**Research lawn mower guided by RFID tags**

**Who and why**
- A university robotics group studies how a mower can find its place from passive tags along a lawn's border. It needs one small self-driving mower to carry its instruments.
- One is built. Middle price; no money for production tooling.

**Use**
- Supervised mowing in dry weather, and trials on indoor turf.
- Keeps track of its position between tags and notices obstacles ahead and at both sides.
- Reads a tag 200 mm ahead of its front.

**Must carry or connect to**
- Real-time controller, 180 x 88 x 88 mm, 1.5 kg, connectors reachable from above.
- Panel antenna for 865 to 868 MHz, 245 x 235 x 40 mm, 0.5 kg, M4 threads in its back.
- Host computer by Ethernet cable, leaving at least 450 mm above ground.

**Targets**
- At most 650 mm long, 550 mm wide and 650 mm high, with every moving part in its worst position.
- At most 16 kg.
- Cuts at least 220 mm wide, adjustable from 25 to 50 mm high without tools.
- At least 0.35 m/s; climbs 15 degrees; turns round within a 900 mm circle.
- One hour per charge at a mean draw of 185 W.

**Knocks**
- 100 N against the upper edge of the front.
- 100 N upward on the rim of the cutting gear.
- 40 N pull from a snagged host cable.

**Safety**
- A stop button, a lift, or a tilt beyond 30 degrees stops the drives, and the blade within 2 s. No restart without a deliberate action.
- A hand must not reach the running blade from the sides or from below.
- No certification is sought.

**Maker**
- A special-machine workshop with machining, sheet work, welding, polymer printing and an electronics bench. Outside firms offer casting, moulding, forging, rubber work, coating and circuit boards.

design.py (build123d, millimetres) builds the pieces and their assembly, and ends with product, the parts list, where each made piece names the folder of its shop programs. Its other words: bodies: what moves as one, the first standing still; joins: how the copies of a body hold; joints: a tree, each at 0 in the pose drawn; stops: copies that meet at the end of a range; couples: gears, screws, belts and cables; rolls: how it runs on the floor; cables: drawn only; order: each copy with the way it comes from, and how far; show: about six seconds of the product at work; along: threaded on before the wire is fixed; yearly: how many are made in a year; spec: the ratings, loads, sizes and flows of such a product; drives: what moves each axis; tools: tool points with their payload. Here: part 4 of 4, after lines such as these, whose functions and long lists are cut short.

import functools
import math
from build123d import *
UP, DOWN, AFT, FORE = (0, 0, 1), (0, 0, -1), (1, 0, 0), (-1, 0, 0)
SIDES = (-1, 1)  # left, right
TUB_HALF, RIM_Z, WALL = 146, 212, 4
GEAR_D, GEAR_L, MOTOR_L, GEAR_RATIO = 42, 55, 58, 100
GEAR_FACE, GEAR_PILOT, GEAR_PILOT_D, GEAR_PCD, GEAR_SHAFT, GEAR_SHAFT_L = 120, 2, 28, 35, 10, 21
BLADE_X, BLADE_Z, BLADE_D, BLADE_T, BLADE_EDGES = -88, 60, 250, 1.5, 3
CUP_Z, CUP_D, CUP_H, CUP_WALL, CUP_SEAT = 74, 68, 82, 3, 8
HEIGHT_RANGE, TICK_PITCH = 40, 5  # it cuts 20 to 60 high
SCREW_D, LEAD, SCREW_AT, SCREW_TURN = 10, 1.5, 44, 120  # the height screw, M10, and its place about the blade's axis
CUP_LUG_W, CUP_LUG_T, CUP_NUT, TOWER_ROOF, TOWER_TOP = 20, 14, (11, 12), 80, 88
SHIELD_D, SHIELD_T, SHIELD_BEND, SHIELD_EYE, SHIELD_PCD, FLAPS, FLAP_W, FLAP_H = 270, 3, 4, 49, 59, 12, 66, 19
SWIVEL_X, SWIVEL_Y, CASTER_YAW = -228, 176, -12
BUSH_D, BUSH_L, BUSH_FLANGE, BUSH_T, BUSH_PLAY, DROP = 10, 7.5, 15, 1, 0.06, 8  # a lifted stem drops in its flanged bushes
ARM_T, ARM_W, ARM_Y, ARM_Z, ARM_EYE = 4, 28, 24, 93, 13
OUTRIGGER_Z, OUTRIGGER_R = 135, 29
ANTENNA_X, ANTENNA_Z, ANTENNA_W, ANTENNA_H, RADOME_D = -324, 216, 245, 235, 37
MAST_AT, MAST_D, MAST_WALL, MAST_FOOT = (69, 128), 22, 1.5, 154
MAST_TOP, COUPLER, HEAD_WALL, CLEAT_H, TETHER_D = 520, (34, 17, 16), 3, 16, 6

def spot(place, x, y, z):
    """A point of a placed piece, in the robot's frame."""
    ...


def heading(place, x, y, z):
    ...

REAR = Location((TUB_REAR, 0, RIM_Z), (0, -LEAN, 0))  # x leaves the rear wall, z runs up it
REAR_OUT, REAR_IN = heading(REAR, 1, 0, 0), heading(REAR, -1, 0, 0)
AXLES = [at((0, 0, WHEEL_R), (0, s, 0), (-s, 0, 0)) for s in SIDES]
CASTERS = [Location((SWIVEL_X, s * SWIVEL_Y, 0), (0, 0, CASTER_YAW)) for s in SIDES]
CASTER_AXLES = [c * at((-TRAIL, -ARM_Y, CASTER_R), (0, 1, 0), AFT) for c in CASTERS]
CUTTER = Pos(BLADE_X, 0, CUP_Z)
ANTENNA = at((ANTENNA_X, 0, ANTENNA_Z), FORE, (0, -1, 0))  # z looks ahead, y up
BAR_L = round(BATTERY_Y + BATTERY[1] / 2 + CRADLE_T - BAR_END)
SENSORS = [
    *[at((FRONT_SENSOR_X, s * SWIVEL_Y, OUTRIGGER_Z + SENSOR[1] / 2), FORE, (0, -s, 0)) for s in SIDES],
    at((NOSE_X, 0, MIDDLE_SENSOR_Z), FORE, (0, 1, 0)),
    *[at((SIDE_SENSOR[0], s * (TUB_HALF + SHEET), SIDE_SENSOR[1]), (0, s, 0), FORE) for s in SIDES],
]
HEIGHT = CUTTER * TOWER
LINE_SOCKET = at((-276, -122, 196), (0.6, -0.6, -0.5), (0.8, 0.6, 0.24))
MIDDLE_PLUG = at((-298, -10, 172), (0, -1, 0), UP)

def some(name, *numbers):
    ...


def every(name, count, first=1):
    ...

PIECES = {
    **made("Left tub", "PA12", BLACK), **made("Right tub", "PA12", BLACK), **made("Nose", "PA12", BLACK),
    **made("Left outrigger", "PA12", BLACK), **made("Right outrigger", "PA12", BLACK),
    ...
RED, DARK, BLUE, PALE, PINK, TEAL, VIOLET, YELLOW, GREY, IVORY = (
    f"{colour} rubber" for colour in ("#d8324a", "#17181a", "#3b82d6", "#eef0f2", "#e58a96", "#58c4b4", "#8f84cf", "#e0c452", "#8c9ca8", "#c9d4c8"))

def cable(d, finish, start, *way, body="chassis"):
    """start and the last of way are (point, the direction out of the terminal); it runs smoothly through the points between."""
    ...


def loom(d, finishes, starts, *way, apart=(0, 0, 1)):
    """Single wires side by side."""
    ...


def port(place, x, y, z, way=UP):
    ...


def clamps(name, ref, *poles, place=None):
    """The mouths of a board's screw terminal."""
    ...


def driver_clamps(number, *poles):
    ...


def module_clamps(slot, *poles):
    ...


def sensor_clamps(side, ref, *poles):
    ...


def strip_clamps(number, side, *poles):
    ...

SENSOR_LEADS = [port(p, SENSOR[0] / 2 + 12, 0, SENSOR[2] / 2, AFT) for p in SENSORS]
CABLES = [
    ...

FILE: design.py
    *loom(1.4, (BLUE, PINK, PALE, TEAL), clamps("gyro", "J3", 1, 2, 3, 4), (-52, 8, 246), (-48, -14, 262), (-32, -50, 270), (-36, -97, 270), (-53, -121, 268), (-86, -124, 264),
          (-112, -98, 260), (-130, -40, 248), (-157, 14, 247), (-196, 38, 256), (-224, 28, 251), module_clamps(1, 7, 8, 9, 10)),
    *loom(1.4, (PINK, DARK, YELLOW), clamps("signal", "J2", 1, 2, 3), (-84, -54, 227), (-122, -26, 234), strip_clamps(0, 1, 3, 2, 1), apart=(0, -1, 0)),
    *loom(1.4, (PINK, DARK, YELLOW), strip_clamps(0, -1, 3, 2, 1), (-186, -8, 248), (-208, 10, 262), (-244, 22, 254), module_clamps(1, 1, 2, 3), apart=(0, -1, 0)),
    *loom(1.4, (BLUE, BLUE, DARK), sensor_clamps(1, "J2", 4, 5, 2), (-104, 112, 231), (-112, 98, 243), (-160, 102, 246), (-215, 94, 248), (-250, 58, 250), module_clamps(2, 1, 2, 3)),

    *loom(1.4, (PALE, VIOLET, PINK), sensor_clamps(0, "J2", 3, 4, 5), (-104, -112, 232), (-112, -96, 244), (-160, -66, 244), (-190, -10, 244), (-218, 34, 262), (-236, 45, 252),
          module_clamps(2, 4, 5, 6)),
    cable(1.4, TEAL, *driver_clamps(0, 15), (-47, -93, 204), (-86, -83, 214), (-140, -30, 222), (-184, 30, 240), (-214, 46, 250), *module_clamps(2, 8)),
    cable(1.4, PINK, *driver_clamps(1, 15), (-143, 94, 203), (-152, 76, 214), (-172, 60, 236), (-204, 50, 250), *module_clamps(2, 9)),
    cable(1.4, BLUE, *driver_clamps(2, 15), (-164, 45, 216), (-186, 44, 240), (-207, 45, 247), *module_clamps(2, 10)),
    # obstacle sensors
    cable(3.5, DARK, SENSOR_LEADS[0], (-252, -124, 152), (-226, -112, 166), (-212, -114, 200), (-203, -114, 225), *sensor_clamps(0, "J1", 2)),
    cable(3.5, DARK, SENSOR_LEADS[1], (-266, 128, 151), (-290, 118, 168), (-292, 120, 189), *strip_clamps(1, -1, 2)),
    cable(5, BLUE, *strip_clamps(1, 1, 2), (-242, 123, 200), (-218, 119, 221), (-198, 116, 228), *sensor_clamps(1, "J1", 5)),
    cable(3.5, DARK, SENSOR_LEADS[3], (-188, -154, 149), (-210, -142, 166), (-214, -130, 202), (-203, -123, 225), *sensor_clamps(0, "J1", 6)),
    cable(3.5, DARK, SENSOR_LEADS[4], (-188, 154, 149), (-222, 146, 168), (-243, 136, 210), (-228, 126, 236), (-202, 127, 234), *sensor_clamps(1, "J1", 1)),
    cable(3.5, DARK, SENSOR_LEADS[2], (-314, 50, 85), (-299, 56, 104), (-298, 50, 134), (-298, 38, 162), (-298, 14, 172), port(MIDDLE_PLUG, 0, 0, 7, DOWN)),
    cable(4, DARK, port(MIDDLE_PLUG, 0, 0, 7, AFT), spot(MIDDLE_PLUG, 28, 0, 7), (-295, -32, 219), (-294, -70, 227), (-291, -102, 220), *[spot(LINE_SOCKET, 0, 0, z) for z in (-4, 4, 22)], port(LINE_SOCKET, 0, 0, 52, DOWN)),
    cable(3.5, DARK, port(LINE_SOCKET, 0, 0, 52, AFT), spot(LINE_SOCKET, 14, 0, 52), spot(LINE_SOCKET, 28, 0, 52), (-208, -121, 188), (-206, -119, 212), (-197, -119, 227), *sensor_clamps(0, "J1", 4)),
]

# ---- Bodies, joints and joins

NAMES = ("left", "right")
BODIES = {"chassis": ["Right tub-1"]}
JOINTS, JOINS, COUPLES, DRIVES, STOPS = [], [], [], [], []
for k, (side, s) in enumerate(zip(NAMES, SIDES), 1):
    wheel, motor, fork, roller = (f"{side} {what}" for what in ("wheel", "rotor", "swivel", "caster"))
    BODIES[wheel] = [f"{name}-{k}" for name in ("Wheel shaft", "Reducer carrier", "Wheel hub", "Wheel disc", "Drive tyre", "Wheel washer", "Wheel screw")]
    BODIES[wheel] += every("Axle bearing inner", 2, 2 * k - 1)
    BODIES[motor] = some("Wheel motor rotor", k)
    BODIES[fork] = some("Caster arm", k) + [f"{name}-{n}" for name in ("Caster pin", "Caster screw", "Caster clip") for n in (k, k + 2)]
    BODIES[fork] += every("Caster bearing inner", 2, 2 * k - 1)
    BODIES[roller] = [f"Caster hub-{k}", f"Caster tyre-{k}", *every("Caster bearing outer", 2, 2 * k - 1)]
    JOINTS += [
        {"name": wheel, "type": "hinge", "on": "chassis", "moves": wheel, "at": spot(AXLES[k - 1], 0, 0, TUB_HALF), "axis": (0, -1, 0)},
        {"name": motor, "type": "hinge", "on": "chassis", "moves": motor, "at": spot(AXLES[k - 1], 0, 0, GEAR_FACE - GEAR_L), "axis": (0, -1, 0)},
        {"name": fork, "type": "turn-slide", "on": "chassis", "moves": fork, "at": (SWIVEL_X, s * SWIVEL_Y, OUTRIGGER_Z), "axis": UP, "range": {"slide": [-DROP, 0]},
         "holds_by": "load", "lifted": True},
        {"name": roller, "type": "hinge", "on": fork, "moves": roller, "at": spot(CASTER_AXLES[k - 1], 0, 0, ARM_Y), "axis": heading(CASTER_AXLES[k - 1], 0, 0, -1)},
    ]
    COUPLES.append({"follows": motor, "drive": wheel, "ratio": GEAR_RATIO, "between": [f"Wheel motor rotor-{k}", f"Reducer carrier-{k}"], "unit": True})
    DRIVES.append({"joint": wheel, "by": [f"Wheel motor stator-{k}", f"Wheel motor rotor-{k}"], "rated": 4, "peak": 8, "speed": 240})
    JOINS += [[f"{a}-{k}", f"{b}-{k}", "press"] for a, b in (("Shaft seal", "Axle housing"), ("Drive tyre", "Wheel disc"), ("Caster tyre", "Caster hub"))]
    for n in (2 * k - 1, 2 * k):
        JOINS += [[f"Axle bearing inner-{n}", f"Wheel shaft-{k}", "press"], [f"Swivel bush-{n}", f"Swivel housing-{k}", "press"], [f"Caster bearing outer-{n}", f"Caster hub-{k}", "press"],
                  [f"Caster bearing inner-{n}", f"Caster pin-{k + 2}", "press"]]
    STOPS += [{"joint": f"{fork}.slide", "at": 0, "between": [f"Caster pin-{k}", f"Swivel bush-{2 * k - 1}"]},
              {"joint": f"{fork}.slide", "at": -DROP, "between": [f"Caster clip-{k}", f"Swivel bush-{2 * k}"]}]
BODIES["cup"] = ["Cup-1", "Height nut-1", "Blade motor stator-1", "Shield-1", *every("Shield lip", 2),
                 *every("Blade motor washer", 4), *every("Blade motor screw", 4), *every("Shield screw", 4)]
BODIES["blade"] = ["Blade motor rotor-1", "Blade hub-1", "Spindle washer-1", "Spindle screw-1", "Blade-1", *every("Blade screw", BLADE_EDGES)]
BODIES["knob"] = ["Height screw-1", "Height knob-1", "Cross pin-1", "Wave washer-1", "Knob washer-2"]
KNOB_RANGE = 360 * HEIGHT_RANGE / LEAD
JOINTS += [
    {"name": "knob", "type": "hinge", "on": "chassis", "moves": "knob", "at": spot(HEIGHT, 0, 0, TOWER_TOP), "axis": UP, "range": [0, KNOB_RANGE],
     "holds_by": ["Wave washer-1", "Knob washer-1"]},
    {"name": "height", "type": "slide", "on": "chassis", "moves": "cup", "at": (BLADE_X, 0, CUP_Z), "axis": UP, "range": [-HEIGHT_RANGE, 0]},
    {"name": "blade", "type": "hinge", "on": "cup", "moves": "blade", "at": (BLADE_X, 0, BLADE_Z), "axis": DOWN},
]
COUPLES.append({"follows": "height", "drive": "knob", "ratio": -LEAD / 360, "between": ["Height nut-1", "Height screw-1"]})
STOPS += [{"joint": "knob", "at": 0, "between": ["Shield-1", "Drum-1"]}, {"joint": "knob", "at": KNOB_RANGE, "between": ["Cup-1", "Right tub-1"]}]
DRIVES.append({"joint": "blade", "by": ["Blade motor stator-1", "Blade motor rotor-1"], "rated": 0.3, "peak": 0.6, "speed": 21000})
for copies, holder, how in (
    (every("Flange insert", 4), "Left tub-1", "press"), (every("Flange insert", 4, 5) + every("Fin insert", 2) + ["Strap insert-1"], "Right tub-1", "press"),
    (["Strap insert-2"], "Cradle-1", "press"), (["Height nut-1"], "Cup-1", "press"),
    (["Cross pin-1"], "Height screw-1", "press"), (["Cross pin-1"], "Height knob-1", "press"),
    (["Motor plug-1"], "Wheel motor stator-1", "snap"), (["Motor plug-2"], "Wheel motor stator-2", "snap"),
    (every("Reader standoff", 4), "Reader plate-1", "press"), (every("Bridge nut", 4) + every("Bridge standoff", 12), "Bridge-1", "press"),
    (every("Angle standoff", 4), "Left angle-1", "press"), (every("Angle standoff", 4, 5), "Right angle-1", "press"),
    (["Network plug-1"], "Controller face-1", "snap"), (["Network plug-2"], "Tether socket-1", "snap"), (["Rear bar-1"], "Cradle-1", "glue"),
    (["Minus boot-1", "Plus boot-1", "Charge socket-1"], "Battery-1", "press"), (["Battery plug-1"], "Battery-1", "snap"),
    (["Tether socket-1"], "Mast head-1", "glue"), (["Mast head-1"], "Mast-1", "glue"), (["Mast-1"], "Mast socket-1", "glue"),
    (["Tie base-1"], "Right tub-1", "glue"), (["Bay cover-1"], "Left tub-1", "glue"), (["Bay cover-1"], "Bridge-1", "glue"),
    (every("Rocker switch", 2) + ["Start switch-1", "Toggle switch-1"], "Switch board-1", "solder"), (["Reader converter-1"], "Converter board-1", "solder"),
    (["Toggle switch-2", "Gyro module-1", "Gyro converter-1"], "Gyro board-1", "solder"),
):
    JOINS += [[copy, holder, how] for copy in copies]
JOINS += [[f"Caster clip-{k}", f"Caster pin-{k}", "snap"] for k in range(1, 5)]
JOINS += [["Radome-1", "Antenna back-1", "glue"]]  # the antenna's maker bonds and seals this seam
JOINS += [[lip, "Shield-1", "weld"] for lip in every("Shield lip", 2)]  # TIG corner welds on the outside, before anodising
# Screws that turn or shake go in with medium threadlocker. The wheel screws take 3 N m, which lays 15 MPa on the acetal.
for k in (1, 2):
    JOINS += [[f"Wheel screw-{k}", f"Wheel shaft-{k}", "glue"], *[[screw, f"Reducer case-{k}", "glue"] for screw in every("Reducer screw", 4, 4 * k - 3)]]
JOINS += [[f"Caster screw-{k}", f"Caster pin-{k}", "glue"] for k in range(1, 5)] + [["Spindle screw-1", "Blade motor rotor-1", "glue"]]
JOINS += [[screw, "Blade hub-1", "glue"] for screw in every("Blade screw", BLADE_EDGES)] + [[screw, "Blade motor stator-1", "glue"] for screw in every("Blade motor screw", 4)]

# ---- Order of assembly


def put(copies, way=None, travel=None):
    step = {"put": [copies] if isinstance(copies, str) else copies}
    return step | ({"from": list(way), "travel": travel} if way else {})


def aside(name, way, travel, *steps):
    return [{"group": name, "steps": list(steps)}, put("@" + name, way, travel)]


def bearing(name, n):
    return [f"{name} bearing outer-{n}", f"{name} bearing inner-{n}"]


def drive_steps(k):
    out, inward = (0, SIDES[k - 1], 0), (0, -SIDES[k - 1], 0)
    return [
        put(every("Flange insert", 4, 4 * k - 3), out, 12),
        *aside(f"{NAMES[k - 1]} drive", out, 170, put(f"Axle housing-{k}"),
               *aside(f"{NAMES[k - 1]} shaft", inward, 75, put(f"Wheel shaft-{k}"), put(bearing("Axle", 2 * k - 1), inward, 10), put(bearing("Axle", 2 * k), out, 55)),
               put([f"{name}-{k}" for name in ("Reducer case", "Reducer carrier", "Wheel motor stator", "Wheel motor rotor")], inward, 25),
               put(every("Reducer screw", 4, 4 * k - 3), out, 45), put(f"Shaft seal-{k}", out, 42)),
        put(every("Flange screw", 4, 4 * k - 3), out, 16), put(f"Motor plug-{k}", UP, 12),
    ]


def caster_steps(k):
    axle, stem = CASTER_AXLES[k - 1], CASTERS[k - 1]
    along, back = heading(axle, 0, 0, 1), heading(axle, 0, 0, -1)
    return [
        put(f"{NAMES[k - 1].title()} outrigger-1", UP, 90), put(every("Outrigger washer", 2, 2 * k - 1), UP, 5), put(every("Outrigger bolt", 2, 2 * k - 1), UP, 45),
        put(every("Outrigger washer", 2, 2 * k + 3), DOWN, 15), put(every("Outrigger nut", 2, 2 * k - 1), DOWN, 15),
        *aside(f"{NAMES[k - 1]} swivel seat", UP, 60, put(f"Swivel housing-{k}"), put(f"Swivel bush-{2 * k - 1}", DOWN, 10), put(f"Swivel bush-{2 * k}", UP, 20)),
        put(f"Lift switch-{k}", DOWN, 12), put(every("Lift switch screw", 2, 2 * k - 1), DOWN, 20),
        *aside(f"{NAMES[k - 1]} fork", DOWN, 55, put(f"Caster arm-{k}"), put(f"Caster pin-{k}", UP, 5), put(f"Caster screw-{k}", DOWN, 16),
               put(f"Caster pin-{k + 2}", along, 5), put(f"Caster screw-{k + 2}", back, 16),
               *aside(f"{NAMES[k - 1]} roller", along, 55, put(f"Caster hub-{k}"), put(bearing("Caster", 2 * k - 1), back, 24), put(bearing("Caster", 2 * k), along, 10),
                      put(f"Caster tyre-{k}", along, 48)),
               put(f"Caster clip-{k + 2}", heading(axle, -1, 0, 0), 12)),
        put(f"Caster clip-{k}", heading(stem, -1, 0, 0), 12), put(f"Swivel cap-{k}", UP, 15), put(every("Swivel screw", 3, 3 * k - 2), UP, 20),
    ]


def sensor_steps(n):
    out, screws = heading(SENSORS[n - 1], 0, 0, 1), every("Sensor screw", 2, 2 * n - 1) if n <= 3 else every("Side sensor screw", 2, 2 * n - 7)
    return [put([f"Obstacle sensor-{n}", f"Sensor plug-{n}"], out, 12), put(screws, out, 22)]


def side_steps(k):
    out = (0, SIDES[k - 1], 0)
    return [
        *aside(f"{NAMES[k - 1]} flank", UP, 80, put(f"{NAMES[k - 1].title()} angle-1"), put(every("Angle standoff", 4, 4 * k - 3), DOWN, 10),
               put(f"Sensor board-{k}", UP, 10), put(every("Sensor board screw", 4, 4 * k - 3), UP, 10)),
        put(every("Angle screw", 2, 2 * k - 1), out, 16), *sensor_steps(k + 3), put(every("Bridge screw", 2, 2 * k - 1), out, 14),
        *aside(f"{NAMES[k - 1]} drive wheel", out, 50, put(f"Wheel disc-{k}"), put(f"Drive tyre-{k}", out, 50), put(f"Wheel hub-{k}", (0, -SIDES[k - 1], 0), 45)),
        put(f"Wheel washer-{k}", out, 8), put(f"Wheel screw-{k}", out, 25),
    ]


ORDER = [
    put("Right tub-1"), put(every("Fin insert", 2), REAR_IN, 10), put("Strap insert-1", UP, 12), put("Tilt switch-1", UP, 20), put(every("Tilt switch screw", 2), UP, 12),
    put("Mast socket-1", UP, 70), put(every("Socket screw", 4), (0, -1, 0), 18), put("Tie base-1", (0, -1, 0), 8),
    put("Left tub-1", (0, -1, 0), 25), put(every("Lap screw", 3), UP, 16),
    *aside("pod", REAR_OUT, 20, put("Pod-1"), put(["Stop switch-1", "Stop knob-1"], REAR_OUT, 36),
           {"put": ["Stop ring-1"], "path": [heading(REAR, -24, 0, 0), heading(REAR, 0, 0, -75)]}),
    {"put": every("Pod screw", 2), "path": [heading(REAR, -25, 0, 0), heading(REAR, 0, 0, 110)]},
    put("Fin-1", REAR_IN, 10), put(every("Fin screw", 2), REAR_IN, 12),
    put("Nose-1", FORE, 20), put(every("Nose screw", 8), AFT, 20),
    *aside("cutting unit", UP, 150, put("Drum-1"), put("Height screw-1", DOWN, 110), put("Knob washer-1", UP, 22), put("Wave washer-1", UP, 22), put("Knob washer-2", UP, 22),
           put("Height knob-1", UP, 18), put("Cross pin-1", heading(HEIGHT, 1, 0, 0), 20),
           # the screw draws the cup in from below
           *aside("motor cup", DOWN, 108, put("Cup-1"), put("Height nut-1", UP, 25), put(["Blade motor stator-1", "Blade motor rotor-1"], UP, 100),
                  put(every("Blade motor washer", 4), DOWN, 24), put(every("Blade motor screw", 4), DOWN, 24))),
    put(every("Drum screw", 4), UP, 20),
    *drive_steps(1), *drive_steps(2), *caster_steps(1), *caster_steps(2),
    *[put([f"Motor driver-{k}", f"Driver terminal-{k}"], UP, 100) for k in (1, 2, 3)], put(every("Driver screw", 6), UP, 16),
    put(["Relay board-1", "Relay block-1"], UP, 50), put(every("Relay screw", 2), UP, 12), put("Power board-1", (-0.25, 0, 1), 30), put(every("Power board screw", 5), UP, 12),
    *sensor_steps(1), *sensor_steps(2), *sensor_steps(3),
    *aside("front", UP, 120, put(["Antenna back-1", "Radome-1", "Lead boot-1"]),
           *aside("reader plate", AFT, 8, put("Reader plate-1"), put(every("Reader standoff", 4), FORE, 10)), put(every("Plate screw", 2), AFT, 15),
           put("Front bracket-1", AFT, 8), put(every("Antenna screw", 4), AFT, 17),
           put(["Reader board-1", "Reader module-1"], AFT, 10), put(every("Reader screw", 4), AFT, 10), put("Serial plug-2", UP, 10)),
    put(every("Deck screw", 2), UP, 16),
    *aside("controller", UP, 100, put(["Controller chassis-1", "Controller face-1"]),
           *[put([f"Signal module-{k}", f"Module terminal-{k}"], UP, 70) for k in (1, 2, 3)], put("Serial module-1", UP, 70)),
    put(every("Controller washer", 4), DOWN, 40), put(every("Controller screw", 4), DOWN, 40),
    put("Bracket screw-1", (0, -1, 0), 14), put("Serial plug-1", UP, 10), put("Network plug-1", UP, 12),
    put("Cradle-1", REAR_OUT, 15), put("Strap insert-2", REAR_OUT, 12), put(every("Cradle screw", 3), REAR_OUT, 20), put("Rear bar-1", (0, 1, 0), BAR_L + 5),
    put(["Battery-1", "Minus boot-1", "Plus boot-1", "Charge socket-1"], heading(REAR, 0, 0, 1), 100), put("Battery plug-1", heading(REAR, 0, 0, 1), 10),
    put("Strap-1") | {"in_place": "threaded"},  # it is laid over the battery and drawn tight
    put("Strap washer-1", UP, 5), put("Strap screw-1", UP, 14), put("Strap washer-2", REAR_OUT, 5), put("Strap screw-2", REAR_OUT, 14),
    put("Lead sleeve-1", UP, 30),  # with the battery's leads in it
    *aside("bridge", UP, 40, put("Bridge-1"), put(every("Bridge nut", 2), (0, 1, 0), 5), put(every("Bridge nut", 2, 3), (0, -1, 0), 5), put(every("Bridge standoff", 12), DOWN, 10),
           *aside("switches", UP, 10, put("Switch board-1"), *[put([f"Rocker switch-{k}", f"Rocker-{k}"], UP, 8) for k in (1, 2)],
                  *[put([f"{name} switch-1", f"{name} lever-1"], UP, 8) for name in ("Start", "Toggle")]),
           put("Signal board-1", UP, 10), *aside("converter", UP, 10, put("Converter board-1"), put("Reader converter-1", UP, 8)), put(every("Board screw", 12), UP, 10),
           put("Gyro base-1", UP, 20), put(every("Gyro base screw", 4), DOWN, 12),
           *aside("gyro", UP, 10, put("Gyro board-1"), put(["Gyro module-1", "Gyro converter-1"], UP, 8), put(["Toggle switch-2", "Toggle lever-2"], UP, 8)),
           put(every("Gyro board screw", 4), UP, 12)),
    put("Bay cover-1", (1, 0, 0.1), 20), put("Mast-1", UP, 70), put("Mast head-1", UP, 25), put("Tether socket-1", AFT, 35), put("Network plug-2", FORE, 12),
    *side_steps(1), *side_steps(2),
    put(every("Coil tape", 2)) | {"in_place": "wound"},
    put("Coax adapter-1", UP, 30), put(["Line socket-1", "Line nut-1"], UP, 30), put("Angle plug-1", UP, 30), put("Angle plug-2", (0, -1, 0), 20),
    put(every("Terminal strip", 2), UP, 20), put("Wire connector-1", UP, 20),
    *aside("guard", DOWN, 20, put("Shield-1"), put(every("Shield lip", 2), DOWN, 5)),
    put(every("Shield screw", 4), DOWN, 18), put("Blade hub-1", DOWN, 20), put("Spindle washer-1", DOWN, 5), put("Spindle screw-1", DOWN, 14),
    put("Blade-1", DOWN, 10), put(every("Blade screw", BLADE_EDGES), DOWN, 10),
]

product = {
    "name": "RFID-guided research lawn mower",
    "yearly": 1,
    "pieces": PIECES,
    "bodies": BODIES,
    "joins": JOINS,
    "joints": JOINTS,
    "couples": COUPLES,
    "stops": STOPS,
    "drives": DRIVES,
    "tools": [{"on": "Blade-1", "at": [BLADE_X, 0, BLADE_Z], "payload_kg": 0}],
    "rolls": {"along": FORE, "wheels": [[f"{side} {what}", f"{tyre}-{k}"] for what, tyre in (("wheel", "Drive tyre"), ("caster", "Caster tyre")) for k, side in enumerate(NAMES, 1)]},
    "cables": CABLES,
    "order": ORDER,
    "show": [
        {"move": {"left swivel.turn": 180 - CASTER_YAW, "right swivel.turn": 180 - CASTER_YAW, "knob": KNOB_RANGE / 2}, "seconds": 2},
        {"move": {"blade": 720}, "seconds": 0.7, "steady": True},
        {"move": {"roll": 900, "blade": 3960}, "seconds": 3.3, "steady": True},
    ],
    "spec": {
        "grams": 13500,
        "volts": 25.2, "watts": 185, "run_hours": 1,
        "loads": [
            *[{"joint": drive["joint"], "newton_metres": drive["peak"]} for drive in DRIVES],
            {"on": "Radome-1", "newtons": 100, "way": AFT, "at": spot(ANTENNA, 0, ANTENNA_H / 2 - 10, RADOME_D)},  # it runs into something
            {"on": "Shield-1", "newtons": 100, "way": UP, "at": spot(CUTTER, (SHIELD_T - SHIELD_D) / 2, 0, -FLAP_H)},  # it rides up on a bump
            {"on": "Mast-1", "newtons": 40, "way": FORE, "at": (*MAST_AT, MAST_TOP)},  # the pull of the tether at which the robot tips
        ],
    },
}
